**Hand-over after the customer visit: robotic lawn mower**

The customer is a garden brand that sells online. It wants a boundary-wire robotic mower for family lawns with tall, warm-season grass. Buyers unpack it themselves, and returns eat the margin. Scuffed outer panels must therefore be replaceable without opening the sealed electronics.

- Volume: 30,000 a year. Cost aim: about 300 euros ex works, without the dock.
- Parcel limits: 700 mm long, 520 mm wide, 340 mm high, 12.5 kg.
- Cutting: at least 200 mm wide, with the height adjustable at least from 70 to 90 mm.
- Driving: at least 0.4 m/s on the flat, and slopes of 35% in grass.
- Power: 18 V battery, 30 W on average, 2 hours of mowing per charge.
- Weather: it lives outdoors all season in sun, rain and fertiliser, and owners hose it down. IP45.
- Noise: no more than 60 dB(A), as it runs near neighbours.
- Safety: to the robotic mower standard, IEC 60335-2-107. It must notice an obstacle from any side, and it must notice being lifted. The blades must stand still within 2 s of a stop or a lift. After a stop, it restarts only on a deliberate action by the user.
- Rough handling: 220 N upward on the carrying grip, 150 N on the stop control, 4 N m on any control that turns.

It must charge on the customer's existing dock. The dock's arm reaches in from the front with two pins, each 7.5 mm wide. They stand 40 mm apart and 170 mm above the ground, and supply 1.5 A at 21.4 V.

Processes and suppliers are open.

**Design reasoning**

## What the slope and the grass ask

The slope sizes the drive. At the 12.5 kg limit, 35% asks 12.5 × 9.81 × 0.33 = 40 N, and I allow 10 N for grass. On two driven wheels of 116 mm radius that is 50 × 0.116 / 2 = 2.9 N m each.

The battery needs 30 W × 2 h = 60 Wh. Ten 18650 cells give 18 V × 4 Ah = 72 Wh.

Tall grass needs a cutter that travels high under the body. Bump and lift sensing need an outside that moves, while water needs an inside that doesn't. So I separate the two: a chassis with a sealed tub carries everything electrical, and a loose shell over it is the bumper at the front and sides.

## Layout, and what loses

| Choice | Taken | Alternative | Why it loses |
|---|---|---|---|
| Drive | Two rear wheels, two front casters | Four driven wheels | Two more gearmotors add 1.3 kg and their wheels about as much, which takes 11 kg past 12.5 |
| Bump sensing | Whole shell floats on four sprung posts | Switch strip on the nose | Misses side contacts and lifting |
| Cutter | Disc with three swinging blades | Rigid bar | A stone's blow goes straight into the shaft; a swinging blade folds back |
| Height setting | Hand dial and coarse thread | Motorised lift | Adds a motor, driver and sensor against the 300 euro aim |
| Sealing | One tub and lid, plus a small dry room in the nose | Several sealed boxes | Every lead between boxes needs two more sealed entries |

The charging contacts sit on the chassis. On the shell they would wander by the 10 mm of float.

## Drive wheels

Each wheel has a bought 42 mm brushless gearmotor, rated 3.2 N m and 6 N m peak at 39 rpm. That covers the slope as long as the grass drags with less than about 15 N, and gives 4.08 rad/s × 0.116 m = 0.47 m/s.

A die-cast mount carries an outboard 6801 bearing and a shaft seal. An O-ring seals the mount to the tub.

A flat on the 10 mm shaft seat drives a sintered steel hub. The flat is 6 mm wide and bears over about 14.5 mm, so at peak torque its edge sees 6,000 / (3² / 3 × 14.5) = 140 MPa, which a plastic bore would not hold. The hub's 24 mm hexagon spreads the torque into the moulded wheel.

## Cutting high, and setting it by hand

The blade pivots run on a radius of 86 mm and the tips reach 24 mm further, so the cut is 220 mm wide. The blade circle stays about 114 mm inside the skirt's side. The motor drives the disc directly at 2,500 rpm, which gives 29 m/s at the tips without belt or gears.

The motor sits in a cup that rises and falls. The dial turns a sleeve with a three-start thread of 54 mm lead. The 41 mm from 61 to 102 mm takes 273°, so one turn is never exceeded. Four keys in the tub stop the cup from turning, and a rubber bellows closes the gap.

Such a steep thread can run back by itself, above all when it vibrates. With an estimated 22 N down, the sleeve sees 22 × 0.054 / 2π = 0.19 N m. A springy acetal detent with 32 clicks a turn holds an estimated 0.37 N m, or 0.25 N m with all play against it. Acetal softens in heat, so its hold on a hot, vibrating mower has to be tested, and the detent thickened if it slips.

## A shell that feels bumps and lifts

Each post is a stainless coil spring that bends sideways, at about 1 N/mm. All four give 4 N/mm over 10 mm. At the end of the float, 10 N acts 37 mm above the fixed coils. In 2.2 mm wire that is about 350 MPa before the allowance for curvature. A magnet in the skirt's deck and a three-axis Hall sensor on the chassis read the direction.

The front posts stand on plungers with 6 mm of lift. Each plunger slides in two bushes of PTFE-filled acetal. Inductive sensors lose the plungers' plates after 2.2 mm.

The shell snaps onto four balls. It pulls off without touching the sealed lid, and its panels are screwed from inside.

## Front end on uneven ground

The casters hang on a beam that rocks 5° each way about a lengthwise pin, so all four wheels stay down. Two tension springs centre it. Half the mower's weight on one caster, 54 N, bends the 7.94 mm stem with a lever of at most 43 mm (36 mm aside, 24 mm of trail): 54 × 43 / 49 = 47 MPa.

The nose has two rooms. The contacts' room is wet and drains; the front board's room has a gasket and slit grommets. Two pickup coils in the cross-member below read the boundary wire.

## Keeping water out

A 4 mm silicone cord runs round the rim of the tub. The lid's tongue squeezes it to 3 mm, and 14 screws hold it. A membrane vent evens out the pressure. The shaft seals sit where the axles, cutter shaft and dial spindle leave.

## Pieces, materials, processes

At 30,000 a year moulds pay for themselves, so plastic carries nearly all the shape.

| Pieces | Material | Process | What it asks of the shape |
|---|---|---|---|
| Skirt, cover, frame, trim band, wheel faces, dial, start key, stop button | ASA | Injection moulding | Draft, even walls; holds colour in sun |
| Tub, lid, tail, hatch, wheels | PP-GF30 | Injection moulding | Slides for side openings |
| Motor cup, disc, nose, caster beam, cross-member | PA6-GF30 | Injection moulding | The beam's bearing seats and the cross-member's bush seats are bored afterwards |
| Console, slot liner | PC-ABS | Injection moulding | Pins for the cross holes |
| Sleeve, detent, sockets, ball heads, plungers | Acetal | Injection moulding | Sliding and snapping faces |
| Motor mounts, cutter hub | Aluminium A380 | Die casting | Seats bored, holes tapped |
| Wheel hubs | Sintered steel | Sintering | Constant section |
| Blades; contacts | Stainless 420; phosphor bronze | Stamping | Flat strip |
| Post springs, caster stems | Stainless steel | Wire bending | One diameter throughout |
| Bellows, boots, grommets | EPDM | Rubber moulding | Must strip off the core |

Motors, battery, modem, bearings, bushes, shaft seals, switches and sensors are bought.

## Leads that move

The cutter's lead winds round the cup inside the bellows, with slack for the whole lift. The console's lead has a loop, so that the lid lifts off. All leads arrive with plugs fitted, and every hole on their way passes the plug.

The stop switch opens the drive relay and blocks the bridges, without needing the controller. Only the start key lets the controller close the relay again.

## Building and opening it

1. Fit the cutter cup into the tub from below, then the sleeve, detent and drives.
2. Fit the finished nose with its casters, then the bellows and guard.
3. Fit boards, leads and tail; close the lid with the console already on it.
4. Fit battery, wheels, disc and posts; press on the shell.

The battery comes out through a hatch with four screws. Blades change from below with one hexagon key.

## Check against the brief

| Target | Verdict |
|---|---|
| 700 × 520 × 340 mm | The mower fits, at about 620 × 456 × 306; packing only 17 mm thick above and below is to be tested |
| 12.5 kg | Not shown: an estimated 11 kg leaves 1.5 kg for packing. Both have to be weighed, and the mower lightened if they exceed the limit |
| Cut 200 mm wide, 70 to 90 mm high | Met: 220 mm; 61 to 102 mm |
| 0.4 m/s | Met: 0.47 m/s |
| 35% slope | Torque not shown: 2.9 of 3.2 N m, which 15 N of grass drag would use up. The drag has to be measured; more asks for a lower gear. Grip on wet turf to be tested |
| 18 V, 30 W, 2 h | Not shown: 72 Wh / 30 W = 2.4 h, but the supply list's 2 A makes 36 W and 2.0 h, with nothing for ageing. The average has to be measured; near 36 W it needs a larger pack |
| IP45; 60 dB(A) | To be tested |
| A season of sun and fertiliser | Not shown: the PC-ABS console and slot liner and the galvanised lift plates need weathering tests, or a change to ASA and a coated steel |
| IEC 60335-2-107 | Missed as long as obstacles behind go unsensed and nothing shows that a hard push keeps the casters out of the blades; the rest to be tested |
| Obstacle from any side | Missed behind: the fixed tail stands 18 mm behind the shell and meets an obstacle first, and a low one beside it meets a tyre. A switch strip across the whole tail and behind both wheels must sense them, which costs a part and one more sealed entry. What carries it behind the wheels, how low and how high it must sense, and how far it must give while the mower stops have still to be worked out. Front and sides to be tested |
| Lift sensing | To be tested |
| Blades still in 2 s | To be tested; 7 × 10⁻⁴ kg m² × 262 rad/s / 0.15 N m gives about 1.2 s |
| Deliberate restart | Start key provided; the controller's software is to be tested |
| 220 N on the grip | To be tested; 220 × 33 / 36 / 2 = about 100 N pull on each of the two lower screws |
| 150 N on the stop control | To be tested; the pressed button's heel lands on the console |
| 4 N m on a knob | To be tested; 133 N on the sleeve's stop, about 21 MPa |
| Panels replaceable | Met for the shell, which pulls off four balls. Missed for the tail: the grip sensor's short lead ties it to the main board in the tub. It needs a longer loop or a sealed plug outside, which isn't in the model yet |
| Dock | Contacts match the pins' spacing and height; docking to be tested |
| 300 euros | Not costed; hand-set height, direct cutter drive, two driven wheels and one sealed tub serve it |

These weak spots stay open:

- At full float a front plunger presses on its guide with about 33 N in all. In a bare guide that would be 8 N of friction against 12 N of weight, which leaves lift sensing little margin. So two low-friction bushes line each guide, at some cost: at an estimated 0.15 they leave 33 × 0.15 = 5 N. Whether the plungers then rise freely at full float, wet and dirty, has to be tested; if not, the guides must grow longer.
- The float stores only 0.2 J, where 11 kg at full speed carries 1.2 J. The shell then hits its stop on the console with about 1 J left. Whether both stand that again and again has to be worked out, or the stop cushioned.
- With the shell and the beam both at their stops, a swivelling caster clears the skirt by an estimated 2 mm. The tolerances have to be added up, and the beam's stops narrowed if they take it all.
- The casters hang on a tongue under the tub, and a hard push moves them toward the blades. That deflection needs a test, and until one shows that they stay apart, I count this as missed. Stronger ribs must stiffen the tongue, and the tub's floor that it is screwed to, until no such push brings a caster into the blades; their size has to be worked out, and the tongue's must stay clear of the guard at the highest cut.
- The panel board hangs under the console, outside the tub's seal. Whether its place stays dry enough under a hose is part of the IP45 test; otherwise the board must be potted.

The model that follows still has the bare tail, and the present tongue and tub floor. Both changes hold up its release, because people near the mower depend on them.

design.py (build123d, millimetres) builds the pieces and their assembly, and ends with product, the parts list, where each made piece names the folder of its shop programs. Its other words: bodies: what moves as one, the first standing still; joins: how the copies of a body hold; joints: a tree, each at 0 in the pose drawn; stops: copies that meet at the end of a range; loops: pins that close a linkage; couples: gears, screws, belts and cables; followers: pushed along until they touch; rolls: how it runs on the floor; springs: their two ends; cables: drawn only; order: each copy with the way it comes from, and how far; show: about six seconds of the product at work; along: threaded on before the wire is fixed; bends: pressed aside as the other moves; yearly: how many are made in a year; spec: the ratings, loads, sizes and flows of such a product; drives: what moves each axis. Part 1 of 4:

FILE: design.py
import math
from functools import cache

from build123d import *


# ---------------------------------------------------------------- shell
# Each line of the skin is a spline over 32 stations, from the nose's middle along one side to the tail's middle.
SKIRT_WALL, SKIRT_SINK, DECK, COVER_WALL, SEAM = 3, 2.4, 2.8, 2.4, 0.3
PATCHES = [(0, 5), (5, 9), (9, 14), (14, 19), (19, 23), (23, 27), (27, 31)]  # stations between which one face runs
DECK_Z = 240  # the skirt's deck under the cover
SKIRT = [  # foot (x, y, z); band z; cheek, crease, recess, shoulder and neck as (inset, z); top (x, y, z)
    ((-471, 0, 46), 76, (1, 94), (1.5, 102), (5, 107), (6, 137), (6.5, 143), (-459, 0, 195)),
    ((-469, 43, 46), 76, (1, 94), (1.5, 102), (5, 107), (6, 137), (6.5, 143), (-457, 41, 195)),
    ((-462, 78, 46), 76, (1, 94), (1.5, 102), (5, 107), (6, 137), (6.5, 143), (-450, 75, 196)),
    ((-457, 103, 46), 76, (1, 94), (1.5, 102), (5, 107), (6, 137), (7.5, 143), (-443, 99, 196)),
    ((-454, 114, 46), 76, (1, 94), (1.5, 102), (5, 107), (6, 137), (8, 143), (-440, 110, 196)),
    ((-450, 125, 46), 76, (1, 104), (1.5, 116), (5, 121), (6, 138), (8.5, 144), (-436, 120, 197)),
    ((-438, 161, 46), 76, (1.5, 104), (2, 116), (5.5, 122), (6.5, 139), (9.5, 145), (-423, 155, 199)),
    ((-424, 196, 46), 76, (1.5, 106), (2.5, 118), (6, 124), (7, 140), (10.5, 147), (-409, 187, 200)),
    ((-403, 220, 46), 76, (2, 107), (3, 119), (6.5, 126), (8, 142), (12, 149), (-393, 203, 202)),
    ((-376, 227, 46), 76, (2.5, 108), (3.5, 120), (7.5, 127), (9, 144), (13, 152), (-374, 207, 203)),
    ((-357, 228, 46), 76, (3, 108), (4, 121), (8, 128), (11, 157), (15.5, 167), (-357, 208, 204)),
    ((-340, 228, 46), 76, (3, 108), (4, 121), (8, 128), (15, 181), (17.5, 189), (-340, 208, 206)),
    ((-313, 227, 46), 76, (3, 109), (4, 122), (8, 129), (16.5, 191), (19, 197), (-313, 207, 208)),
    ((-279, 226, 46), 76, (3, 110), (4, 123), (8.5, 130), (16.5, 193), (19, 199), (-279, 206, 210)),
    ((-239, 224, 46), 76, (3, 111), (4.5, 125), (9, 132), (16.5, 196), (19, 202), (-239, 204, 213)),
    ((-202, 223, 46), 77, (3, 112), (5.5, 126), (11, 135), (18, 198), (20.5, 204), (-202, 201, 216)),
    ((-174, 222, 46), 78, (3, 114), (7, 130), (15, 144), (20, 200), (22.5, 206), (-174, 198, 218)),
    ((-151, 222, 46), 80, (3, 130), (10, 158), (19, 169), (22, 202), (24.5, 208), (-151, 196, 221)),
    ((-128, 221, 46), 83, (3.5, 152), (13, 183), (22, 192), (23.5, 205), (25.5, 211), (-128, 194, 223)),
    ((-112, 221, 46), 86, (3.5, 168), (14, 200), (23, 209), (24.5, 213), (26, 217), (-112, 192, 224)),
    ((-94, 221, 49), 90, (4, 186), (15, 218), (23, 226), (27, 230), (30, 233), (-102, 187, 238)),
    ((-68, 221, 59), 97, (4, 213), (16, 246), (25, 249), (29, 250), (34, 251), (-78, 181, 252)),
    ((-42, 221, 86), 112, (4, 232), (17, 261), (27, 263), (33, 263), (40, 263), (-50, 175, 263)),
    ((-7, 220, 126), 140, (4, 238), (17, 267), (28, 270), (36, 271), (45, 272), (-14, 167, 272)),
    ((31, 218, 172), 179, (2, 225), (15, 258), (28, 266), (40, 271), (52, 274), (19, 155, 276)),
    ((59, 213, 194), 200, (1, 208), (11, 245), (28, 258), (43, 267), (57, 273), (46, 142, 277)),
    ((83, 207, 205), 209, (2, 214), (7, 225), (27, 244), (46, 258), (65, 268), (68, 123, 275)),
    ((104, 195, 206), 209, (2, 212), (5, 217), (26, 236), (48, 251), (70, 263), (83, 104, 270)),
    ((120, 163, 212), 215, (2, 218), (5, 222), (22, 237), (42, 250), (64, 261), (91, 80, 266)),
    ((128, 110, 222), 225, (2, 228), (5, 232), (17, 243), (30, 253), (44, 261), (97, 52, 263)),
    ((130, 55, 232), 235, (2, 238), (4, 241), (11, 248), (18, 255), (26, 260), (99, 26, 262)),
    ((130, 0, 234), 237, (1.5, 240), (3, 243), (8, 249), (13, 255), (19, 260), (99, 0, 262)),
]
COVER = [  # bevel (inset, rise); scoop's floor, scoop's brim and the top frame's foot (x, y, z)
    ((2, 12), (-449, 0, 215), (-443, 0, 221), (-387, 0, 264)), ((2, 12), (-447, 40, 215), (-441, 39, 221), (-386, 30, 264)),
    ((2, 12), (-440, 73, 216), (-434, 71, 222), (-382, 56, 266)), ((2, 12), (-434, 96, 216), (-428, 94, 222), (-378, 74, 267)),
    ((2, 12), (-431, 107, 216), (-425, 105, 222), (-376, 83, 267)), ((2, 12), (-427, 117, 217), (-422, 115, 223), (-373, 91, 268)),
    ((2, 12), (-415, 151, 219), (-410, 148, 225), (-363, 113, 268)), ((2, 12), (-402, 181, 220), (-397, 177, 226), (-350, 131, 269)),
    ((2, 12), (-388, 195, 222), (-384, 190, 228), (-332, 141, 272)), ((2, 12), (-371, 199, 223), (-368, 194, 229), (-315, 144, 273)),
    ((2, 11), (-354, 200, 223), (-352, 195, 229), (-298, 145, 274)), ((2, 11), (-335, 200, 224), (-334, 196, 229), (-283, 145, 275)),
    ((2, 10), (-301, 198, 224), (-311, 196, 229), (-273, 139, 279)), ((2, 10), (-269, 179, 243), (-282, 181, 251), (-248, 139, 281)),
    ((2, 10), (-238, 163, 262), (-251, 160, 275), (-219, 139, 283)), ((2, 10), (-206, 159, 267), (-210, 156, 278), (-206, 130, 288)),
    ((2, 10), (-178, 156, 271), (-179, 152, 280), (-173, 127, 289)), ((2, 10), (-153, 153, 274), (-153, 149, 283), (-146, 124, 289)),
    ((2, 10), (-129, 150, 277), (-129, 146, 285), (-123, 120, 290)), ((3, 9), (-112, 148, 279), (-112, 144, 286), (-105, 117, 290)),
    ((2, 4), (-96, 146, 281), (-96, 142, 287), (-87, 115, 290)), ((1, 3), (-74, 143, 283), (-74, 138, 289), (-65, 111, 291)),
    ((1, 3), (-46, 139, 286), (-46, 133, 290), (-40, 106, 292)), ((1, 3), (-14, 133, 288), (-13, 126, 291), (-10, 100, 292)),
    ((1, 3), (18, 124, 288), (18, 116, 290), (18, 95, 292)), ((1, 3), (44, 116, 286), (44, 108, 288), (44, 91, 289)),
    ((1, 3), (65, 107, 281), (64, 101, 282), (65, 91, 283)), ((1, 3), (78, 92, 275), (76, 87, 275), (88, 93, 275)),
    ((1, 3), (85, 70, 270), (82, 65, 270), (103, 80, 267)), ((1, 3), (89, 45, 267), (85, 42, 267), (109, 56, 263)),
    ((1, 3), (90, 22, 266), (86, 21, 266), (110, 28, 261)), ((1, 3), (90, 0, 266), (86, 0, 266), (110, 0, 261)),
]
FLARE = {20: (-99, 180, 249), 21: (-86, 164, 271), 22: (-56, 149, 283), 23: (-17, 142, 286)}  # where the cover flares over the wheel hood, by station
FRAME = [  # ridge and the opening's brim (x, y, z)
    ((-360, 0, 275), (-305, 0, 282)), ((-359, 26, 275), (-305, 18, 282)), ((-356, 48, 276), (-304, 34, 282)), ((-353, 64, 276), (-303, 46, 282)),
    ((-351, 72, 277), (-302, 54, 283)), ((-349, 79, 278), (-301, 62, 283)), ((-341, 97, 279), (-298, 76, 284)), ((-332, 112, 280), (-293, 89, 285)),
    ((-318, 120, 282), (-283, 97, 286)), ((-302, 122, 284), (-269, 101, 287)), ((-286, 122, 286), (-256, 102, 288)), ((-272, 121, 288), (-244, 102, 290)),
    ((-257, 118, 290), (-232, 102, 291)), ((-237, 116, 292), (-218, 102, 292)), ((-215, 115, 295), (-202, 101, 294)), ((-197, 113, 296), (-186, 100, 295)),
    ((-167, 111, 297), (-162, 99, 296)), ((-141, 109, 297), (-136, 98, 296)), ((-119, 106, 298), (-116, 94, 297)), ((-101, 103, 298), (-98, 83, 297)),
    ((-83, 100, 298), (-80, 81, 297)), ((-61, 97, 298), (-58, 79, 297)), ((-35, 92, 298), (-32, 77, 297)), ((-5, 86, 298), (-3, 74, 297)),
    ((22, 81, 298), (22, 71, 297)), ((45, 77, 298), (43, 68, 297)), ((63, 73, 297), (59, 65, 297)), ((77, 66, 296), (71, 59, 296)),
    ((85, 53, 295), (77, 48, 295)), ((88, 36, 295), (80, 33, 295)), ((89, 18, 295), (81, 17, 295)), ((89, 0, 295), (81, 0, 295)),
]
DECK_GAP = 9.5  # round the console's foot; the deck's edge meets the console at the end of the shell's float
SLOT_TOP, SLOT_FOOT, SLOT_Z, SLOT_BACK = 70, 53, 147, -446  # the charging slot: half widths, sill and depth
PAD_PITCH, PAD_W, PAD_H = 54, 21, 15  # the five pads on the skirt's foot
BAND_STEP, BAND_STATIONS = 0.6, range(8, 23)  # the fine step over the lower band, from the front corner into the wheel hood
LOUVRE_SHARES = (0.2, 0.62)  # how far up the sunk front panel its two steps lie
BAND_OUTLINE = [(-470, 170, 0), (-272, 170, 0), (-278, 143, 0), (-215, 102, 0)]  # what lies ahead of this seam is trim band or brow plate
BROW_OUTLINE = [(-375, 28, 150), (-364, 88, 120), (-337, 126, 40), (-288, 131, 6), (-243, 102, 4)]
TONGUE_OUTLINE = [(-412, 52, 24), (-381, 68, 0)]  # the badge tongue
# Screws that hold the top pieces to the skirt's deck, as (x, y, z of the seat)
COVER_SCREWS = [(x, s * y, z) for x, y, z in ((-380, 110, DECK_Z), (-262, 152, 254), (-70, 128, 268)) for s in (1, -1)]
FRAME_SCREWS = [(x, s * y, z) for x, y, z in ((-180, 107, 276), (-60, 88, 277), (45, 73, 277)) for s in (1, -1)]
BAND_SCREWS = [(-396, 0, DECK_Z), (-247, 114, 271), (-247, -114, 271)]
BROW_SCREWS = [(-332, 55, 259), (-332, -55, 259)]
LINER_SCREWS = [(-433, 77, 187), (-433, -77, 187)]
DRAIN_AT, DRAIN_D = (-345, 0), 8  # where the skirt's sprue is drilled out
MAGNET_AT = (-120, -92, 212)  # 15 over the bump sensor, between the front and the rear posts

# ---------------------------------------------------------------- screws: thread, length, pilot hole, clearance hole, boss
BIG, MID, SMALL = (4.2, 16, 3.3, 4.6, 8.6), (3.5, 13, 2.8, 3.9, 7.4), (2.9, 9.5, 2.3, 3.2, 6.2)

# ---------------------------------------------------------------- chassis
WALL, THIN, LEAST_DRAFT = 3.2, 2.4, 0.6
TUB_FRONT, TUB_REAR, TUB_HALF, TUB_R, TUB_DRAFT = -337, 88, 125, 30, 1.5
RIM_Z, REAR_FLOOR, FRONT_FLOOR, STEP_X, LID_Z = 190, 84, 150, -116, 206
SEAL_CORD, SEAL_OUT, GROOVE_W, GROOVE_DEEP, TONGUE_DEEP, RIM_OUT = 4, 2.4, 5, 5.5, 2.5, 7.5
RIB_X = (-264, -234, -204, -150)
EAR = 11.5  # from the tub's wall to its lid screws
LID_SCREWS = [(x, s * (TUB_HALF + EAR)) for x in (-295, -220, -145, -70, 57) for s in (1, -1)] + [(x, s * 50) for x in (TUB_FRONT - EAR, TUB_REAR + EAR) for s in (1, -1)]
BAY_X, BAY_L, BAY_W, BAY_TOP = -66, 73, 103, 128  # the battery's bay
HATCH_SCREWS = [(BAY_X + a * 24, b * 68) for a in (1, -1) for b in (1, -1)]
HATCH_GAP, GASKET, HATCH_RIB = 2.6, 4, 10
BATTERY, BATTERY_Z, BATTERY_PAD = (72, 102, 38), 87, 4.5  # ten 18650 cells
BATTERY_SOCKET, BATTERY_PLUG = (BAY_X + 20, -30), (6, 16, 11)  # the pack plugs in as it enters its bay
BOARD_AT, BOARD_SIZE, PCB = (-25, 0, 152), (150, 190), 1.6
BOARD_HOLES = [(a * 67, y) for a in (1, -1) for y in (-87, 0, 87)]
SWITCH_AT, VENT_AT, LEAD_AT, NOSE_LEAD_Z = (66, -66), (-135, 98), (-70, -40), 169
VENT_HOLE, PLUG_HOLE = 12, 20  # an eight-way plug, 18 x 4.5, passes the larger
HARNESS_D, MOTOR_LEAD_D, THIN_LEAD_D, CLIP_REACH = 6, 5, 3, 9
CABLE_CLIPS = [(-234, -60, 170, HARNESS_D), (-168, 60, 170, MOTOR_LEAD_D)]  # where a clip grips the nose harness, and the cutter's lead
MODEM_AT, MODEM_PITCH = (-312, 72, 164), 66
HALL_SIZE, HALL_Z, HALL_PITCH = (20, 44), 196, 34
TAIL_X, TAIL_SEAT = 96, 102
TAIL_SCREWS = [(s * 82, z) for s in (1, -1) for z in (130, 166)]
GRIP_SENSOR, GRIP_SENSOR_AT, GRIP_PITCH, GRIP_EAR = (16, 100, 6), (124, 0, 196), 110, 2  # it lies inside the grip, over the fingers

# ---------------------------------------------------------------- wheels
AXLE_Z = LUG_R = 116
TYRE_R, RIM_R, FACE_R, WHEEL_W, WHEEL_IN = 109, 103, 101, 32, 152
WINDOWS, WINDOW_TURN, LUGS = 5, 10, 10
WEB_Z, FACE_SCREW_R = 17, 66
MOUNT_Y, MOUNT_T, MOUNT_BORE, MOUNT_SCREW_R, GEAR_SCREW_R, O_GROOVE = 137, 3.5, 45, 35, 17.5, 1.5
SEAT_6801 = (21 - 0.01) / 2  # the radius of the axle bearing's seat, bored 21 K7; a shoulder and the gearbox shut the ring in
AXLE_D, AXLE_SEAT, AXLE_FLAT, HUB_AF, HUB_L, HUB_PLAY = 12, 10, 9, 24, 16, 0.08
HUB_CHAMFER = 0.3  # of the bore; the face outside it seats on the shaft's shoulder

# ---------------------------------------------------------------- casters and nose
SEAT_608, COLLAR_D, COLLAR_W = 10.97, 17.5, 8  # the radius of a bearing's seat, bored 0.06 tight; a clamp collar
CASTER_X, CASTER_Y, CASTER_R, CASTER_W, TRAIL = -364, 125, 40, 30, 24
STEM_D, STEM_BEND, STEM_SIDE, STEM_OVER, STEM_TOP = 7.938, 12, 36, 92, 150  # 5/16 inch cold-drawn rod, which slides into the bearings' 8 mm bores with 0.02 to 0.1 of play
BEAM_Z0, BEAM_Z1, BEAM_W, PIVOT_Z, ROCK = 116, 144.5, 28, 130, 5
BEAM_HOLLOW = (8, CASTER_Y - 10)  # each arm is open from below between these
BRACES, BRACE_FROM, BRACE_PITCH, BRACE_T = 5, 14, 19, 2  # diagonal ribs in it keep it from twisting
SPRING_Z, SPRING_FROM, SPRING_TO = 166, 40, 92
NOSE_Z0, NOSE_Z1, NOSE_WALL, NECK, LUG_HALF = 147, 186, 3, 28, 23
NOSE_OUTLINE = [(-437, 44, 9), (-394, 44, 7), (-394, NECK, 3), (-348, NECK, 5)]
BULKHEAD_X, NOSE_GASKET, COVER_GAP, NOSE_EAR = -399, 2, 1.4, 5  # the contacts' room ahead of the bulkhead is wet; the board's room behind it is sealed
NOSE_SCREWS = [(x, y) for x in (-327, -313) for y in (15, -15)]
NOSE_RIB_H = 11  # ribs tie these screws' bosses to the tub's front wall and to the cup's guide
TONGUE_ROOT, TONGUE_END, TONGUE_TAPER, TONGUE_FOOT = -353, -308, 6, 121.5
CHEEK_LINE = [(-346, NOSE_Z1), (-345.5, 180), (TUB_FRONT - 1, 165), (TUB_FRONT, FRONT_FLOOR)]  # the edge of the tongue's cheeks, clear of the tub's rim and front wall
KEEL_LINE = [(TONGUE_END - 0.1, NOSE_Z0), (-326, 127), (-345, TONGUE_FOOT)]  # the edge of its ribs, clear of the guard at the highest cut
NOSE_COVER_SCREWS = [(-426, 0)] + [(x, s * (NECK + NOSE_EAR)) for x in (-387, -353) for s in (1, -1)]
CONTACT_AT, CONTACT_T, CONTACT_W, CONTACT_H, CONTACT_R, CONTACT_POST = (-404.5, 20, 170), 0.61, 5.6, 10, 2.1, 8.6
CONTACT_LEAVES = [(96, 20), (-40, 4.5)]  # each bend, and the straight after it
FRONT_BOARD_AT, FRONT_BOARD_SIZE, FRONT_BOARD_PITCH = (-373.5, 0, 158), (42, 46), 37
BAR_X, BAR_HALF, BAR_W, BAR_Z0 = -404, 117, 33, 122
BAR_SCREWS = [(BAR_X, 35), (BAR_X, -35)]
COIL_Y, SENSOR_Y, BOOT_SEAT = 58, 106, 13
LEAD_NOTCH, HARNESS_NOTCH = (6.4, 13), (11, NOSE_Z1 - NOSE_LEAD_Z + 5.5)  # width and depth, for slide-in grommets
LEAD_NOTCH_X, LOW_LEAD_Z, HIGH_LEAD_Z, NOSE_DRAINS = -376, 177, 182, [(-428, 32), (-428, -32)]

# ---------------------------------------------------------------- posts of the floating shell
# A front post's plunger has a guide as long as the ball stands above it. At the end of the float a post carries 10 N across,
# which gives 5 N of friction at 0.15 in its bushes, and would give 8 N at 0.25 without them; the chassis hangs on each plunger with 12 N.
SLIDE_Z0, SLIDE_Z1, FLOAT, LIFT, PLATE_T, PLATE_PIN = 104, 153, 10, 6, 1.52, 13.5
PLUNGER_D, PLUNGER_PLAY, PLUNGER_LAND, PLUNGER_L = 11.85, 0.2, 12, SLIDE_Z1 - SLIDE_Z0 + LIFT
BUSH_D, BUSH_L = 14, 12
BUSH_Z = SLIDE_Z0 + 0.5, SLIDE_Z1 - 0.5 - BUSH_L  # both lie sunk, so that plunger and plate stop on the cross-member
POSTS = [(x, s * y, z + THIN) for x, y, z in ((BAR_X, 87, SLIDE_Z1 + PLATE_T), (20, 105, LID_Z)) for s in (-1, 1)]
# A post's spring has open ends and one pitch throughout. Six of its turns are free: 1 N/mm at the ball, and 420 MPa at the end of the float.
POST_BORE, POST_WIRE, POST_PITCH, POST_TURNS, POST_GRIP = 10, 2.2, 3, 10, 0.4  # it is wound POST_GRIP under the spigots' diameter
POST_SPRING = POST_TURNS * POST_PITCH + POST_WIRE
SPIGOT, SPIGOT_RIB, POST_H, BALL_D, SOCKET_H = 7, 0.6, 44, 14, 20
SOCKET_SLIT, SOCKET_SLIT_Z = 3, 1  # the slits between a socket's fingers: their width, and their end over the ball's centre

# ---------------------------------------------------------------- cutter and height unit
CUTTER_X, CUT, CUT_LOW, CUT_HIGH = -234, 80, 61, 102
BLADE_L, BLADE_W, BLADE_T, BLADE_EYE, BLADE_PIVOT_R, BLADE_BEVEL = 35, 18, 0.61, 11, 86, 20
DISC_R, DISC_TOP, DISC_SCREW_R, HUB_BOSS, GUARD_R = 96, 11.5, 16, 8, 113
CUP_R, CUP_Z0, CUP_Z1, CUP_FLOOR, MOTOR_SCREW_R, GUARD_SCREW_R = 40, 25, 133, WALL, 19, 33  # heights above the blades
THREAD_R, LEAD, STARTS, THREAD_FROM, NUT_Z, NUT_SPAN = 43, 54, 3, 67, 181, 34
GUIDE_TOP, SLEEVE_R, SLEEVE_TOP, SPINDLE_D, TOWER_Z = 178, 46.5, 238.5, 14, 244.5
KEY_W, KEY_PLAY, KEYWAY_R, CUP_WALL, CLICKS = 4.4, 0.25, 37, 2.2, 32  # the guide's keys stay in the cup's keyways at every height
CUFF_R, CUFF_H, FLANGE_R, FLANGE_GAP, BEAD_H = 64, 6, 71, 2.25, 3  # the clamp ring squeezes the bead on the bellows' flange by a quarter
RING_H, RING_SCREW_R = 9, 78
LIMITER_D, LIMITER_HEAD = 6, (9, 1)  # steel sleeves carry the screws' clamp through the cup's floor and the disc
PINCH_R, PINCH = 36, 1.2  # the cup and the guard squeeze the bellows' floor to this thickness
DETENT_T, DETENT_H, DETENT_L, DETENT_END, DETENT_SCREWS = 1.6, 12, 19, 31, [(62, 26), (62, -26)]  # from the cutter's axis
STOP_LUG_R, STOP_LUG = 30, 12  # its radius, and degrees to each side
DIAL_DOWN, DIAL_UP = ((z - CUT) * 360 / LEAD for z in (CUT_LOW, CUT_HIGH))  # clockwise raises the cut

# ---------------------------------------------------------------- console
CONSOLE_OUTLINE = [(-291, 30, 14), (-256, 72, 22), (-193, 72, 30), (-138, 58, 30), (50, 52, 12)]
CONSOLE_PROFILE = [(-300, 264), (-185, 276), (-152, 281), (-132, 289), (-108, 290), (-11, 290), (-10, 268), (60, 268)]
WELL_FLOOR = [(-279, 25, 10), (-250, 57, 16), (-203, 57, 14), (-168, 28, 5)]
WELL_TOP = [(-282, 26, 10), (-252, 61, 16), (-196, 61, 14), (-133, 33, 5)]
TRIM_OUTLINE = [(-39, 35, 0), (-136, 35, 6), (-197, 61, 14), (-246, 61, 0), (-243, 67, 0), (-196, 68, 16), (-136, 46, 10), (-13, 46, 2)]
WELL_Z, PANEL_Z, STEP_Z, TRIM_T = 258, 290, 268, 1.6
CONSOLE_SCREWS = [(x, s * y) for x, y in ((-225, 79), (-25, 61)) for s in (1, -1)]
DIAL_R, DIAL_H, DIAL_RIBS, DIAL_RINGS, DIAL_STEPS, POINTER = 29, 26, 48, 6, 9, 25
TAB_X, TAB_L, TAB_W, TAB_Z, TAB_FLAT, TAB_SLOPE = -26, 26, 69, 306, 5, 23  # the raised wedge is the start key
START_WALL, START_TRAVEL, START_X, START_PITCH, START_GUIDE, START_SEAT = 2, 2.5, -30, 44, 273, 299
WELL_DRAINS, FOOT_DRAINS, SPINDLE_COLLAR = [(-238, 54), (-238, -54)], (-165, 15), 8
LAMPS, LAMP_X, LAMP_PITCH, LAMP_D = 4, -82, 16, 5
PANEL_BOARD_AT, PANEL_BOARD_SIZE, PANEL_BOARD_PITCH = (-70, 0, 278), (44, 76), 66
HINGE_X, HINGE_Z, BUTTON_HALF, BUTTON_BACK, BUTTON_Z, PRESS = 4, 276, 36, 40, 295, 8
BUTTON_SPRING_X, STOP_SWITCH_AT = 26, (24, 19)


def tan(degrees):
    return math.tan(math.radians(degrees))


def polar(r, degrees):
    return r * math.cos(math.radians(degrees)), r * math.sin(math.radians(degrees))


def around(r, count, first=0):
    return [polar(r, first + k * 360 / count) for k in range(count)]


def rect(length, width, r=0, x=0, y=0):
    return [(x + a * length / 2, y + b * width / 2, r) for a, b in ((-1, -1), (1, -1), (1, 1), (-1, 1))]


# ---------------------------------------------------------------- shell and posts, in detail
DECK_SCREWS = COVER_SCREWS + FRAME_SCREWS + BAND_SCREWS + BROW_SCREWS
LINER_FRONT, LINER_TOP, LINER_FLARE = -468, 192, 4
SPRINGS = {  # outside, wire, fitted length, free length, active coils, ends
    "centring": (13, 1.2, SPRING_TO - SPRING_FROM, 43, 22, "hooks"),
    "button": (11, 0.8, 20, 28, 5, "closed"),
    "key": (9.6, 0.6, START_SEAT - PANEL_Z, 13, 3, "closed"),
}
LIFT_PLATE, PLATE_HOLES = rect(20, 46, 5, 0, 4.5), [((0, 0), MID[3]), ((0, -PLATE_PIN), 4.8)]

# ---------------------------------------------------------------- chassis, wheels and nose, in detail
TUB_OUTLINE = rect(TUB_REAR - TUB_FRONT, 2 * TUB_HALF, TUB_R, (TUB_FRONT + TUB_REAR) / 2)
LEAD_TURN, LEAD_SLOT_R, LEAD_SLOT = 45, 55.2, (11.6, 16)  # the cutter motor's plug and lead rise here, inside the bellows
RING_SCREWS = around(RING_SCREW_R, 8, 22.5)
DETENT_Z = GUIDE_TOP + 3
MODEM_SCREWS = [(MODEM_AT[0], MODEM_AT[1] + s * MODEM_PITCH / 2) for s in (1, -1)]
HALL_SCREWS = [(MAGNET_AT[0], MAGNET_AT[1] + s * HALL_PITCH / 2) for s in (1, -1)]
PILLARS = [(BOARD_AT[0] + x, y, BAY_TOP if x < 0 and not y else REAR_FLOOR) for x, y in BOARD_HOLES]  # hollow, under the main board
STOP_SWEEP = 360 - (DIAL_UP - DIAL_DOWN)  # what the sleeve's lug and the lid's rib take up of a turn
GASKET_OUTLINE, GASKET_HOLE, PAD_OUTLINE = rect(BAY_L + 18, BAY_W + 20, 10), rect(BAY_L + 1.2, BAY_W + 1.2, 4), rect(24, 60, 4)
CLIP_SCREWS = [(x, y + math.copysign(CLIP_REACH, y), z - d / 2 - 1) for x, y, z, d in CABLE_CLIPS]
SEAT_Z, OIL_SEAL_Z, HUB_Z = 2.2, 8.7, WHEEL_IN + 1 - MOUNT_Y  # from the gearmotor's face
FACE_SCREWS = around(FACE_SCREW_R, WINDOWS, 36)
WINDOW = [(42, -6, 3), (88, -18, 3), (88, 18, 3), (42, 6, 3)]
STEM_PATH = [(TRAIL, -CASTER_W / 2 - 5, CASTER_R), (TRAIL, STEM_SIDE, CASTER_R), (0, STEM_SIDE, STEM_OVER), (0, 0, STEM_OVER), (0, 0, STEM_TOP)]
PIVOT_LUGS = [CASTER_X + s * (BEAM_W / 2 + 0.3 + 1.75) for s in (1, -1)]
WET_ROOM = rect(NOSE_OUTLINE[1][0] - NOSE_OUTLINE[0][0], 2 * NOSE_OUTLINE[0][1], 9, (NOSE_OUTLINE[0][0] + NOSE_OUTLINE[1][0]) / 2)
DRY_ROOM = rect(NOSE_OUTLINE[-1][0] - BULKHEAD_X, 2 * NECK, 5, (NOSE_OUTLINE[-1][0] + BULKHEAD_X) / 2)
NOSE_GASKET_OUTLINE, NOSE_GASKET_HOLE = (rect(NOSE_OUTLINE[-1][0] - BULKHEAD_X - 2 * inset, 2 * (NECK - inset), 5 - inset, FRONT_BOARD_AT[0]) for inset in (-1, NOSE_WALL + 0.1))
FRONT_BOARD_SCREWS = [(FRONT_BOARD_AT[0], s * FRONT_BOARD_PITCH / 2) for s in (1, -1)]
CONTACT_TAB, CONTACT_EYE = (6, 4.8), 2  # its lead is soldered into the eye

# ---------------------------------------------------------------- cutter and console, in detail
BLADE_PIVOTS, DISC_SCREWS, GUARD_SCREWS, MOTOR_SCREWS = around(BLADE_PIVOT_R, 3), around(DISC_SCREW_R, 3, 60), around(GUARD_SCREW_R, 4, 45), around(MOTOR_SCREW_R, 4)
BLADE_PLAY, BLADE_HOLE, SHOULDER_D, NECK_D, RELIEF = 0.5, 6.3, 6, 3.1, 1.1
DISC_SEAT = BLADE_T + BLADE_PLAY
THREAD_GAP, THREAD_TIP, NUT_TIP, THREAD_FLANK = 4.5, 1.8, 1.8, 20  # degrees to each side of a key; widths at the crest; flank angle
CUP_LEAD_Y, CUP_LEAD_Z, CUP_WINDOW = 13, CUP_Z0 + 16, (13, 20)  # the motor's plug passes the window
DIAL_SEAT, SPINDLE_TOP = WELL_Z - 7.5, WELL_Z + 20
SPLINE_D, SPLINE_R, SPLINE_W, SPLINE_PLAY, BARB_Z, BARB_W = 11, 6.8, 2.4, 0.08, DIAL_SEAT + 2.6, 3
CAP_CATCH, CAP_FINGER, LOCK_WASHER = WHEEL_W - 5, 8, 1.8
BLADE_SCREW = [(0, -3), (4.9, -3), (5.5, -2.4), (5.5, 0), (SHOULDER_D / 2, 0), (SHOULDER_D / 2, DISC_SEAT), (NECK_D / 2, DISC_SEAT), (NECK_D / 2, DISC_SEAT + RELIEF),
    (2, DISC_SEAT + RELIEF), (2, DISC_SEAT + 6.5), (1.6, DISC_SEAT + 7), (0, DISC_SEAT + 7)]
DISC_LINE = [(5.5, DISC_TOP - WALL), (30, DISC_TOP - WALL, 20), (68, DISC_SEAT, 20), (DISC_R, DISC_SEAT)]
GUARD_SEAT, GUARD_BORE = CUP_Z0 - PINCH - THIN, 26
GUARD_LINE = [(GUARD_BORE, GUARD_SEAT), (68, GUARD_SEAT, 20), (GUARD_R - 3, 12, 3), (GUARD_R, 6)]
NUT_BORE = THREAD_R + 0.6
BELLOWS_WALL, BELLOWS_FOLDS, BELLOWS_DEEP = 1.6, 4, 7.5
PANEL_SCREWS = [(PANEL_BOARD_AT[0], s * PANEL_BOARD_PITCH / 2) for s in (1, -1)]
START_POSTS = [(START_X, s * START_PITCH / 2) for s in (1, -1)]
START_OUTLINE = rect(TAB_L, TAB_W, 4, TAB_X)
LAMP_SPOTS = [(LAMP_X, (k - (LAMPS - 1) / 2) * LAMP_PITCH) for k in range(LAMPS)]
OVERLAY, OVERLAY_T, LAMP_WINDOW = rect(52, 64, 3, -68), 0.5, 4
BUTTON_SEAT = STEP_Z + 1
BUTTON_FOOT = [(HINGE_X - 4, STEP_Z), (HINGE_X, STEP_Z + 0.8), (BUTTON_BACK, STEP_Z + (BUTTON_BACK - HINGE_X) * tan(PRESS) + 0.1)]

# ---------------------------------------------------------------- sockets and bought parts
MAIN_SOCKETS = {  # (x, y) on the board
    "battery": (-21, -74), "switch": (54, -66), "left motor": (54, -38), "right motor": (54, 38), "cutter motor": (-58, 62),
    "nose": (-58, -58), "modem": (-60, 30), "bump": (-60, -26), "console": (-45, 0), "grip": (56, 10),
}
FRONT_SOCKETS = {"main": (16, 0), "charge": (-11, 0), "left coil": (-13, -11), "right coil": (-13, 11), "left lift": (8, -13), "right lift": (8, 13)}
PANEL_SOCKETS = {"main": (0, 0), "stop": (15, 19), "start": (15, -19)}
HALL_SOCKET = (6, 0)
GEAR_D, GEAR_L, MOTOR_L, SHAFT_END = 42, 54, 51, 47.5
CUTTER_MOTOR_D, CUTTER_MOTOR_L, CUTTER_SHAFT_END = 56, 46, DISC_TOP + 1 - CUP_Z0 - CUP_FLOOR
MODEM_SIZE, MODEM_EAR, COIL_H, SENSOR_L, SWITCH_L = (34, 54, 16), 2, 24, 26, 18
SENSOR_Z, SENSOR_NUT = SLIDE_Z1 - 0.8, 4  # two nuts set its face 0.8 under the resting plate, which it loses after 2.2 of the lift
SEALING_LIP, SEALED_GAP = 1.25, 1  # a bonded seal under each of the motors' screws: its lip, and the steel ring that takes the clamp
SWITCH_BEZEL, SWITCH_GASKET, VENT_GAP = rect(24, 18, 2), 1, 1.15


# ---------------------------------------------------------------- sketches and features
def both_sides(half):
    """Corners (x, y, radius) of one side, front to back, and their mirror image."""
    return [(x, -y, r) for x, y, r in half] + half[::-1]


def section(corners, inset=0.0, z=0.0):
    """A sketch at height z: a polygon with round corners, moved inward by inset."""
    p = [Vector(c[0], c[1], z) for c in corners]
    hand = math.copysign(1, sum(a.X * b.Y - b.X * a.Y for a, b in zip(p, p[1:] + p[:1])))
    edges, ends = [], []
    for k, corner in enumerate(corners):
        a, b = (p[k] - p[k - 1]).normalized(), (p[(k + 1) % len(p)] - p[k]).normalized()
        at = p[k] + Vector(-a.Y - b.Y, a.X + b.X) * (hand * inset / (1 + a.dot(b)))
        r = max(corner[2] - inset * hand * math.copysign(1, a.cross(b).Z), 0.3) if len(corner) > 2 and corner[2] else 0
        half_turn = math.acos(a.dot(b)) / 2
        ends.append((at - a * r * math.tan(half_turn), at + (b - a).normalized() * r * (1 / math.cos(half_turn) - 1), at + b * r * math.tan(half_turn)))
    for (start, mid, end), following in zip(ends, ends[1:] + ends[:1]):
        if (end - start).length:
            edges.append(Edge.make_three_point_arc(start, mid, end))
        edges.append(Edge.make_line(end, following[0]))
    return Face(Wire(edges))


def prism(corners, z0, z1, inset=0.0, draft=1.0):
    """A sketch extruded from z0 to z1, narrowing by its draft on the way."""
    if not draft:
        return Solid.extrude(section(corners, inset, z0), (0, 0, z1 - z0))
    return Solid.make_loft([section(corners, inset, z0).outer_wire(), section(corners, inset + abs(z1 - z0) * tan(draft), z1).outer_wire()], True)


def peg(d, z0, z1, draft=0.0):
    """A round boss or hole that is d across at z0 and narrows toward z1."""
    plane, high = Plane((0, 0, z0), (1, 0, 0), (0, 0, z1 - z0)), abs(z1 - z0)
    return Solid.make_cone(d / 2, d / 2 - high * tan(draft), high, plane) if draft else Solid.make_cylinder(d / 2, high, plane)


def ring(bore, outside, z0, z1):
    return ring_of(*rect((outside - bore) / 2, z1 - z0, 0, (outside + bore) / 4, (z0 + z1) / 2))


def ring_of(*corners):
    return Solid.revolve(half_section(*corners), 360, Axis.Z)


def half_section(*corners):
    """A sketch in the XZ plane, as (r, z) or (r, z, radius), to revolve about Z."""
    return Plane.XZ * section(corners)


def side_view(corners, half_width):
    """A sketch (x, z) extruded to both sides."""
    return Plane.XZ * prism(corners, -half_width, half_width, draft=0)


def cut(*tools):
    add(tools, mode=Mode.SUBTRACT)


def keep(tool):
    add(tool, mode=Mode.INTERSECT)


def pilot(screw, mouth, floor):
    """The hole that a screw cuts its thread in."""
    return peg(screw[2] + 0.1, mouth, floor, LEAST_DRAFT)


def boss(screw, mouth, root, deep=None):
    """A screw boss from its root to its mouth, with its pilot hole."""
    way = math.copysign(1, root - mouth)
    add(peg(screw[4], mouth, root, -0.7))
    cut(pilot(screw, mouth, mouth + way * (deep or abs(root - mouth) - 0.5)))


def ear(screw, reach, tab, deep):
    """A boss that hangs from z = 0, reach away from a wall on its -X side. A tab of its own width and a gusset tie it to the wall."""
    d = screw[4] + 0.6
    gusset = side_view([(-reach - 1.5, -1), (0, -1), (0, -deep), (-d / 4, -deep), (-reach - 1.5, -deep - reach)], 2)
    return peg(d, 0, -deep, 1) + prism(rect(reach + 1, d - 0.2, 0, -(reach + 1) / 2), 0, -tab) + (gusset & prism(rect(4 * reach, 3), 0, -deep - reach, draft=LEAST_DRAFT))


def helix_rib(corners, degrees, start, z, lead=LEAD):
    """A length of right-hand thread: the section (r, z) swept from the angle start, at height z."""
    r = corners[0][0]
    path = Edge.make_helix(lead, lead * degrees / 360, r)
    return Pos(0, 0, z) * Rot(0, 0, start) * Solid.sweep(half_section(*corners), Wire([path]), is_frenet=True)


# ---------------------------------------------------------------- sculpted skins
def poles(line, first, last):
    """The poles of a line's cubic spline between two stations. It crosses the middle plane squarely at both ends of the line."""
    across = lambda q: Vector(q.X, -q.Y, q.Z)
    p = [across(line[1]), *line, across(line[-2])][first:last + 3]
    return [(p[0] + p[1] * 4 + p[2]) / 6, (p[1] * 2 + p[2]) / 3, *p[2:-2], (p[-2] * 2 + p[-3]) / 3, (p[-1] + p[-2] * 4 + p[-3]) / 6]


def spline(points, side):
    spans = len(points) - 3
    return Edge.make_bspline([(p.X, p.Y * side, p.Z) for p in points], [0] * 3 + list(range(spans + 1)) + [spans] * 3, 3)


def shifted(line, ways, inset, rise):
    """A line moved inward along each station's way, and up."""
    return [p + way * inset + Vector(0, 0, rise) for p, way in zip(line, ways)]


def between(a, b, share):
    return [p + (q - p) * share for p, q in zip(a, b)]


def level(line, z):
    return [Vector(p.X, p.Y, z) for p in line]


def inward(outer, inner):
    return [Vector(q.X - p.X, q.Y - p.Y, 0).normalized() for p, q in zip(outer, inner)]


def strips(lines, blends=None):
    """Faces from line to line on both sides. blends: how far the round at a line reaches."""
    runs = []
    for patch in PATCHES:
        net = [poles(line, *patch) for line in lines]
        last = net[0]
        for k, line in enumerate(net[1:], 1):
            if reach := (blends or {}).get(k):
                legs = [min(reach, 0.45 * (a - p).length, 0.45 * (b - p).length) for a, p, b in zip(net[k - 1], line, net[k + 1])]
                start, end = ([p + (q - p).normalized() * leg for p, q, leg in zip(line, other, legs)] for other in (net[k - 1], net[k + 1]))
                runs += [(last, start), (start, between(between(start, end, 0.5), line, 0.5), end)]
                last = end
            else:
                runs.append((last, line))
                last = line
    return [Shell.make_loft([Wire([spline(line, side)]) for line in run], len(run) == 2).face() for run in runs for side in (1, -1)]


def lid_on(line):
    return Face(Wire([spline(poles(line, *patch), side) for patch in PATCHES for side in (1, -1)]))


def sewn(faces):
    return Solid(Shell(faces)).fix()


def lining(lines, ways, wall, sink):
    """The inside of a skin that leans inward from a level foot."""
    return [shifted(line, ways, wall, -sink * (k > 0)) for k, line in enumerate(lines)]


@cache
def skirt_lines():
    """Outside and inside of the skirt, from its foot to the edge of its flat deck."""
    foot, top = ([Vector(row[k]) for row in SKIRT] for k in (0, 7))
    ways = inward(foot, top)
    band = [Vector(p.X, p.Y, row[1]) + way * 0.5 for p, way, row in zip(foot, ways, SKIRT)]
    creases = [[Vector(p.X, p.Y, row[k][1]) + way * row[k][0] for p, way, row in zip(foot, ways, SKIRT)] for k in range(2, 7)]
    collar = []
    for i, (neck, edge, way) in enumerate(zip(creases[-1], top, ways)):
        lip = 2 if i < 10 else 0  # the small ledge over the sunk front panel
        collar.append(edge + (neck + way * lip - edge) * min(7 / (neck - edge).length, 0.5) - way * lip)
    wall = [foot, band, *creases, collar, top]
    land = shifted(top, ways, 7, -0.8)
    seat = [Vector(row[3]) for row in COVER]
    deck = level([p + (q - p) * 0.6 if i < 20 else p + way * 16 for i, (p, q, way) in enumerate(zip(land, seat, ways))], DECK_Z)
    under_land = [p + way * (2 if p.Z < DECK_Z else -1.5) - Vector(0, 0, SKIRT_SINK) for p, way in zip(land, ways)]
    under_deck = [q + way * (1 if p.Z < DECK_Z else -2) - Vector(0, 0, DECK) for p, q, way in zip(land, deck, ways)]
    return [*wall, land, deck], [*lining(wall, ways, SKIRT_WALL, SKIRT_SINK), under_land, under_deck]


@cache
def cover_lines():
    top = skirt_lines()[0][8]
    ways = inward(skirt_lines()[0][0], top)
    foot = shifted(top, ways, 0, SEAM)
    bevel = [p + way * row[0][0] + Vector(0, 0, row[0][1]) for p, way, row in zip(foot, ways, COVER)]
    floor, brim, seat = ([Vector(row[k]) for row in COVER] for k in (1, 2, 3))
    flare = [Vector(FLARE[i]) if i in FLARE else p + (q - p) * 0.5 + Vector(0, 0, 1.5 * (i > 23)) for i, (p, q) in enumerate(zip(bevel, floor))]
    seat = [q if i < 27 else p + way * 5 for i, (p, q, way) in enumerate(zip(brim, seat, ways))]
    crown = [p + (q - p) * 0.5 + Vector(0, 0, (q - p).length * 0.05 * (i < 20)) for i, (p, q) in enumerate(zip(brim, seat))]
    toward = inward(brim, seat)
    outer = [foot, bevel, flare, floor, brim, crown, seat, shifted(seat, toward, 6, -0.5)]
    inner = lining(outer[:-1], inward(foot, seat), COVER_WALL, COVER_WALL)
    return outer, [*inner, shifted(outer[-1], toward, 0.1, -COVER_WALL)]


@cache
def frame_lines():
    foot = [Vector(row[3]) + Vector(0, 0, SEAM) for row in COVER]
    ridge, brim = ([Vector(row[k]) for row in FRAME] for k in (0, 1))
    out_ways = inward(foot, ridge)
    square = [Vector((q - p).Y, -(q - p).X, 0).normalized() for p, q in zip([Vector(brim[1].X, -brim[1].Y), *brim], [*brim[1:], Vector(brim[-2].X, -brim[-2].Y)])]
    edge = shifted(foot, out_ways, 1, 3)
    throat = [p + way * min(10, max(1.5 * i - 1, 3.5)) - Vector(0, 0, 15) for i, (p, way) in enumerate(zip(brim, square))]
    lip = shifted(throat, square, 0.8, -10)
    outer = [foot, edge, ridge, brim, throat, lip]
    inner = [shifted(foot, out_ways, 3, 0), shifted(foot, out_ways, 3.5, 1), shifted(ridge, out_ways, 0.8, -COVER_WALL), shifted(brim, square, -1.3, -COVER_WALL),
        shifted(throat, square, -2.5, -0.8), shifted(lip, square, -2.5, 0)]
    return outer, inner


def height_of(skin, x, y):
    """The plane through the middle of a skin's wall over (x, y)."""
    hits = sorted(skin.find_intersection_points(Axis((x, y + 0.01, 0), (0, 0, 1))), key=lambda hit: hit[0].Z)
    return Plane((hits[-2][0] + hits[-1][0]) / 2, z_dir=hits[-1][1])


def hanging_bosses(skin, screws):
    """Bosses from a skin's underside down to their seats, with their pilot holes."""
    bosses, pilots = [], []
    for x, y, z in screws:
        middle = height_of(skin, x, y)
        slope = math.hypot(middle.z_dir.X, middle.z_dir.Y) / middle.z_dir.Z
        bosses.append((Pos(x, y) * peg(MID[4], z, z + 40, -0.7)).split(middle, Keep.BOTTOM))
        pilots.append(Pos(x, y) * pilot(MID, z - 1, middle.origin.Z - 1.2 - 2 * slope))
    add(bosses)
    cut(*pilots)


def louvre(share, side):
    """A fine step along the sunk front panel, which runs out at both ends."""
    neck, collar = skirt_lines()[0][6:8]
    ways = inward(skirt_lines()[0][0], skirt_lines()[0][8])
    sill, head = between(neck, collar, share), between(neck, collar, share + 0.3)
    deep = [-1.5, -1.5, 0.6, 0.9, 0.9, 0.9, 0.9, 0.9, 0.9, -0.2, -1.5, -1.5]
    lines = [[p + way * d + Vector(0, 0, 0.6) for p, way, d in zip(sill, ways, deep)], shifted(head, ways, -0.3, 0), shifted(sill, ways, -4, -2.5)]
    lines[1] = [p + way * min(d, 0) for p, way, d in zip(lines[1], ways, deep)]
    nets = [poles(line, 1, 10) for line in lines]
    faces = [Shell.make_loft([Wire([spline(a, side)]), Wire([spline(b, side)])], True).face() for a, b in zip(nets, nets[1:] + nets[:1])]
    return sewn(faces + [Face(Wire.make_polygon([(net[end].X, net[end].Y * side, net[end].Z) for net in nets])) for end in (0, -1)])


def slot(inset, front, back):
    """The charging slot's outline (y, z), run along x. It is open at the top."""
    lean = (SLOT_TOP - SLOT_FOOT) / 48
    corners = [(-SLOT_FOOT, SLOT_Z, 14), (SLOT_FOOT, SLOT_Z, 14), (SLOT_FOOT + 70 * lean, SLOT_Z + 70), (-SLOT_FOOT - 70 * lean, SLOT_Z + 70)]
    return Plane.YZ * Solid.make_loft([section(corners, i, x).outer_wire() for i, x in zip(inset, (front, back))], True)


def deck_tower(z, grown=0.0):
    """The hollow under a screw's seat on the skirt's deck."""
    return peg(9 + 2 * grown, z - DECK + grown, DECK_Z - DECK + (1 if grown else -1), -1.5)


def socket_seat(x, y, z, grown=0.0):
    """The pocket in the deck that brings a socket's seat to its height: a well at the front, a dome at the rear."""
    seat = z + POST_H + SOCKET_H
    if seat < DECK_Z:
        return Pos(x, y) * peg(10 + 2 * grown, seat + DECK - grown, DECK_Z + (-1 if grown else 5), -2)
    return Pos(x, y) * peg(30 + 2 * grown, seat + grown, DECK_Z - DECK + (1 if grown else -1), -6)


@cache
def frame_skin():
    outer, inner = frame_lines()
    return sewn(strips(outer, {2: 2.5, 3: 2.5}) + strips([outer[0], *inner, outer[-1]]))


@cache
def cover_skin():
    outer, inner = cover_lines()
    return sewn(strips(outer, {1: 2.5, 2: 6, 3: 4, 4: 4, 5: 30}) + strips([outer[0], *inner, outer[-1]]))


def plan(half, inset=0.0):
    return prism(both_sides(half), DECK_Z - 10, TAB_Z + 10, inset, 0)

# ---------------------------------------------------------------- the floating shell
def make_skirt():
    outer, inner = skirt_lines()
    step = [p + (q - p).normalized() * 0.8 + way * BAND_STEP * (i in BAND_STATIONS) for i, (p, q, way) in enumerate(zip(*outer[1:3], inward(outer[0], outer[8])))]
    skin = sewn(strips([*outer[:2], step, *outer[2:]], {3: 6, 4: 2.5, 5: 2.5, 6: 2.5, 7: 2.5}) + strips([outer[0], *inner]) + [lid_on(outer[-1]), lid_on(inner[-1])])
    foot = Wire([spline(poles(outer[0], 0, 9), 1)])
    with BuildPart() as skirt:
        add(skin)
        cut(*[louvre(share, side) for share in LOUVRE_SHARES for side in (1, -1)])
        pads = []
        for k in range(-2, 3):
            at, along = foot.position_at(abs(k) * PAD_PITCH / foot.length), foot.tangent_at(abs(k) * PAD_PITCH / foot.length)
            side = math.copysign(1, k)
            wall = Plane((at.X, at.Y * side, at.Z + 1), (-along.X * side, -along.Y, 0), (-along.Y, along.X * side, 0))
            pads.append(wall * prism([(-PAD_W / 2 - 0.4, 0), (PAD_W / 2 + 0.4, 0), (PAD_W / 2, PAD_H, 4), (-PAD_W / 2, PAD_H, 4)], -1.4, 0.9, draft=0))
        add(pads)
        hanging_bosses(skin, LINER_SCREWS)
        towers = [(x, y, z) for x, y, z in DECK_SCREWS if z > DECK_Z]
        wells = [socket_seat(*post, DECK) for post in POSTS]
        wells[:2] = [well.split(height_of(skin, x - 5, y), Keep.BOTTOM) for well, (x, y, z) in zip(wells[:2], POSTS)]
        add([Pos(x, y) * deck_tower(z, DECK) for x, y, z in towers] + wells + [Pos(*MAGNET_AT[:2]) * peg(14.6, MAGNET_AT[2] - 2, DECK_Z - 1, -2)])
        cut(*[Pos(x, y) * deck_tower(z) for x, y, z in towers], *[socket_seat(*post) for post in POSTS], Pos(*MAGNET_AT[:2]) * peg(10.1, MAGNET_AT[2], DECK_Z + 1, -2),
            prism(both_sides(CONSOLE_OUTLINE), DECK_Z - 5, DECK_Z + 2, -DECK_GAP, 0), slot((0, 0), -480, SLOT_BACK))
        cut(*[Pos(x, y) * peg(MID[3], z - DECK - 1, z + 1) for x, y, z in DECK_SCREWS], *[Pos(x, y, z + POST_H + SOCKET_H) * peg(MID[3], -1, DECK + 1) for x, y, z in POSTS],
            Pos(*DRAIN_AT) * peg(DRAIN_D, DECK_Z - DECK - 1, DECK_Z + 1))
    return skirt.part


def make_cover():
    with BuildPart() as cover:
        add(cover_skin())
        hanging_bosses(cover_skin(), COVER_SCREWS)
        cut(Pos(*BAND_SCREWS[0][:2]) * peg(MID[4] + 1.6, DECK_Z, PANEL_Z))  # for the boss under the badge tongue
    return cover.part


def make_top_frame():
    with BuildPart() as frame:
        add(frame_skin())
        cut(plan(BAND_OUTLINE, -SEAM))
        hanging_bosses(frame_skin(), FRAME_SCREWS)
    return frame.part


def tongue_lines():
    """A skin that lies on the cover's front and runs in under the top frame's foot."""
    brim, crown, seat = (line[:] for line in cover_lines()[0][4:7])
    under = [between(brim, crown, 0.55), crown, seat]
    ways = inward(brim, seat)
    low, high = ([shifted(line, ways, -lift * 0.6, lift * 0.8) for line in under] for lift in (0.3, 2.3))
    low[2], high[2] = shifted(seat, ways, 1.5, 0.9), shifted(seat, ways, 1.6, 2.6)
    return high, low


@cache
def tongue_skin():
    high, low = tongue_lines()
    return sewn(strips([*high, *low[::-1], high[0]]))


def make_trim_band():
    tongue = tongue_skin() & plan(TONGUE_OUTLINE)
    with BuildPart() as band:
        add(frame_skin())
        keep(plan(BAND_OUTLINE, SEAM))
        cut(plan(BROW_OUTLINE, -SEAM))
        add(tongue)
        hanging_bosses(tongue_skin(), BAND_SCREWS[:1])
        hanging_bosses(frame_skin(), BAND_SCREWS[1:])
    return band.part


def make_brow_plate():
    with BuildPart() as brow:
        add(frame_skin())
        keep(plan(BROW_OUTLINE, SEAM))
        hanging_bosses(frame_skin(), BROW_SCREWS)
    return brow.part


def make_slot_liner():
    with BuildPart() as liner:
        add(slot((0.6, 0.3), LINER_FRONT, SLOT_BACK - 1))
        keep(Pos(-464.5 + 330, 0) * peg(660, SLOT_Z, LINER_TOP, 5))  # flush with the bowed nose
        cut(slot((1.2, LINER_FLARE + 0.3), LINER_FRONT, SLOT_BACK))
        for x, y, z in LINER_SCREWS:
            side = math.copysign(1, y)
            add(Plane.YZ * prism([(side * 55, SLOT_Z + 12), (side * 71, z - 12), (side * 71, z), (side * 64, z)], SLOT_BACK - 1,
                SLOT_BACK - 2.8, draft=0))  # the flange behind the skirt
            add(prism([(SLOT_BACK - 2, side * 63.2), (x + 5, side * 66, 4), (x + 5, y + side * 5, 4), (x - 6, y + side * 5, 3), (SLOT_BACK - 2, side * 70.5)], z - DECK,
                z, draft=0))
            cut(Pos(x, y) * peg(MID[3], z - 5, z + 1))
    return liner.part


def socket_slits():
    """Two crossed slits part the fingers. Their ends are round, so that no crack starts there."""
    root, mouth = SOCKET_SLIT / 2, SOCKET_SLIT / 2 + 0.15
    slit = side_view([(-mouth, -5), (mouth, -5), (root, SOCKET_SLIT_Z, root - 0.1), (-root, SOCKET_SLIT_Z, root - 0.1)], BALL_D / 2 + 2.5)
    return [Rot(0, 0, turn) * slit for turn in (45, 135)]


def make_socket():
    """Its origin is the ball's centre. Four short fingers snap over the ball, and hold the chassis when the mower is lifted by its shell."""
    r = BALL_D / 2 + 0.05
    with BuildPart() as socket:
        revolve(half_section((0, SOCKET_H), (3.5, SOCKET_H), (3.7, 8), (r + 0.5, 4.6), (r + 1.5, 0), (r + 1.6, -4.2), (r + 0.5, -4.2), (r - 0.5, -2.18), (0, -2.18)), Axis.Z)
        Sphere(r, rotation=(0, 0, 45), mode=Mode.SUBTRACT)
        cut(pilot(MID, SOCKET_H, r + 1.2), *socket_slits())
    return socket.part


def spigot():
    """Stands on z = 0. One turn of thread lies between the first coils of the post's spring."""
    r = POST_BORE / 2
    rib = [(r - 0.3, -1.15), (r + SPIGOT_RIB, -0.4), (r + SPIGOT_RIB, 0.4), (r - 0.3, 1.15)]
    return ring_of((0, 0), (r, 0), (r, SPIGOT - 0.2), (r - 0.4, SPIGOT + 0.6), (0, SPIGOT + 0.6)) + helix_rib(rib, 360, 90, (POST_WIRE + POST_PITCH) / 2, POST_PITCH)


def make_post_foot():
    """Its origin is the seat of the post's spring."""
    with BuildPart() as foot:
        add([peg(18, -THIN, 0), spigot()])
        cut(peg(7.3, SPIGOT + 1, 0, 0.6), peg(MID[3], -THIN, 0))
    return foot.part


def make_ball_head():
    """Its origin is the ball's centre."""
    seat, r = POST_SPRING - POST_H, POST_BORE / 2
    with BuildPart() as head:
        Sphere(BALL_D / 2)
        revolve(half_section((0, 0), (4.4, 0), (4.4, seat + 3), (r + POST_WIRE, seat + 2), (r + POST_WIRE, seat), (0, seat)), Axis.Z)
        add(Pos(0, 0, seat) * Rot(0, 180, 0) * spigot())
        cut(peg(6.2, seat - SPIGOT - 1, 4, 0.6))
    return head.part


def coil_spring(outer, wire, length):
    with BuildPart() as spring:
        revolve(half_section(*rect(wire, length, 0, (outer - wire) / 2, length / 2)), Axis.Z)
    return spring.part


def make_post_spring():
    """Right-handed."""
    with BuildPart() as spring:
        path = Pos(0, 0, POST_WIRE / 2) * Rot(0, 0, 90) * Edge.make_helix(POST_PITCH, POST_TURNS * POST_PITCH, (POST_BORE + POST_WIRE) / 2)
        with BuildSketch(Plane(path @ 0, z_dir=path % 0)):
            Circle(POST_WIRE / 2)
        sweep(path=path, is_frenet=True)
    return spring.part


def make_key_spring():
    return coil_spring(*SPRINGS["key"][:3])


def make_centring_spring():
    return coil_spring(*SPRINGS["centring"][:3])


def make_button_spring():
    return coil_spring(*SPRINGS["button"][:3])


def make_lift_plunger():
    """Its origin is its top, under the plate. It bears on a land in the bush at each end of its guide."""
    r, low = PLUNGER_D / 2, PLUNGER_LAND - PLUNGER_L
    with BuildPart() as plunger:
        revolve(half_section((0, 0), (r - 0.5, 0), (r, -0.5), (r, -PLUNGER_LAND), (r - 0.4, -PLUNGER_LAND - 1), (r - 0.4, low + 2), (r, low), (r, -PLUNGER_L),
            (8, -PLUNGER_L), (8, -PLUNGER_L - THIN), (0, -PLUNGER_L - THIN)), Axis.Z)
        cut(pilot(MID, 0, -11), peg(8.2, -PLUNGER_L - THIN, -13, LEAST_DRAFT))
    return plunger.part


def make_lift_plate():
    """Steel, which the sensor sees while the shell is down. A pin of the cross-member keeps it from turning."""
    with BuildPart() as plate:
        with BuildSketch():
            add(section(LIFT_PLATE))
            for spot, d in PLATE_HOLES:
                with Locations(spot):
                    Circle(d / 2, mode=Mode.SUBTRACT)
        extrude(amount=PLATE_T)
    return plate.part


# ---------------------------------------------------------------- the sealed chassis
CUTTER = Pos(CUTTER_X, 0)


def wheel_side(side, y):
    """The plane across the drive axle at y, with Z outward and X to the rear."""
    return Plane((0, side * y, AXLE_Z), (1, 0, 0), (0, side, 0))


def tub_form(inset):
    with BuildPart() as form:
        add(prism(TUB_OUTLINE, RIM_Z + bool(inset), REAR_FLOOR + inset, inset, TUB_DRAFT))
        cut(prism(rect(600, 400, 0, STEP_X - 300), REAR_FLOOR - 1, FRONT_FLOOR + inset, -inset, 2))
        cut(prism(rect(BAY_L, BAY_W, 4, BAY_X), REAR_FLOOR - 1, BAY_TOP + inset, -inset - 0.8, 1))
        step = [e for e in form.edges().filter_by(Axis.Y) if abs(e.center().X - STEP_X) < 8]
        fillet(min(step, key=lambda e: e.center().Z), 6 - inset)
    return form.part


COLLARS = [Location(wheel_side(side, MOUNT_Y)) for side in (-1, 1)]
COLLAR_SCREWS = [collar * Rot(0, 0, 45 + 90 * k) * Pos(MOUNT_SCREW_R, 0) for collar in COLLARS for k in range(4)]
LID_EARS = [Pos(x, y, RIM_Z) * Rot(0, 0, math.copysign(90, y) if abs(y) > TUB_HALF else 180 * (x < 0)) for x, y in LID_SCREWS]
TAIL_BOSSES = [Location(Plane.YZ) * Pos(y, z) for y, z in TAIL_SCREWS]
GRIP_BOSSES = [Pos(*GRIP_SENSOR_AT) * Pos(GRIP_SENSOR[0] / 2, s * GRIP_PITCH / 2, GRIP_SENSOR[2] / 2) * Rot(0, 90, 0) for s in (1, -1)]


def at_each(spots, shape):
    return [(spot if isinstance(spot, Location) else Pos(*spot)) * shape for spot in spots]


def pillar(x, y, z, grown=0.0):
    return Pos(x, y) * peg(7 + 2 * grown, BOARD_AT[2] - 11.5 + grown, z + (1 if grown else -1), -1)
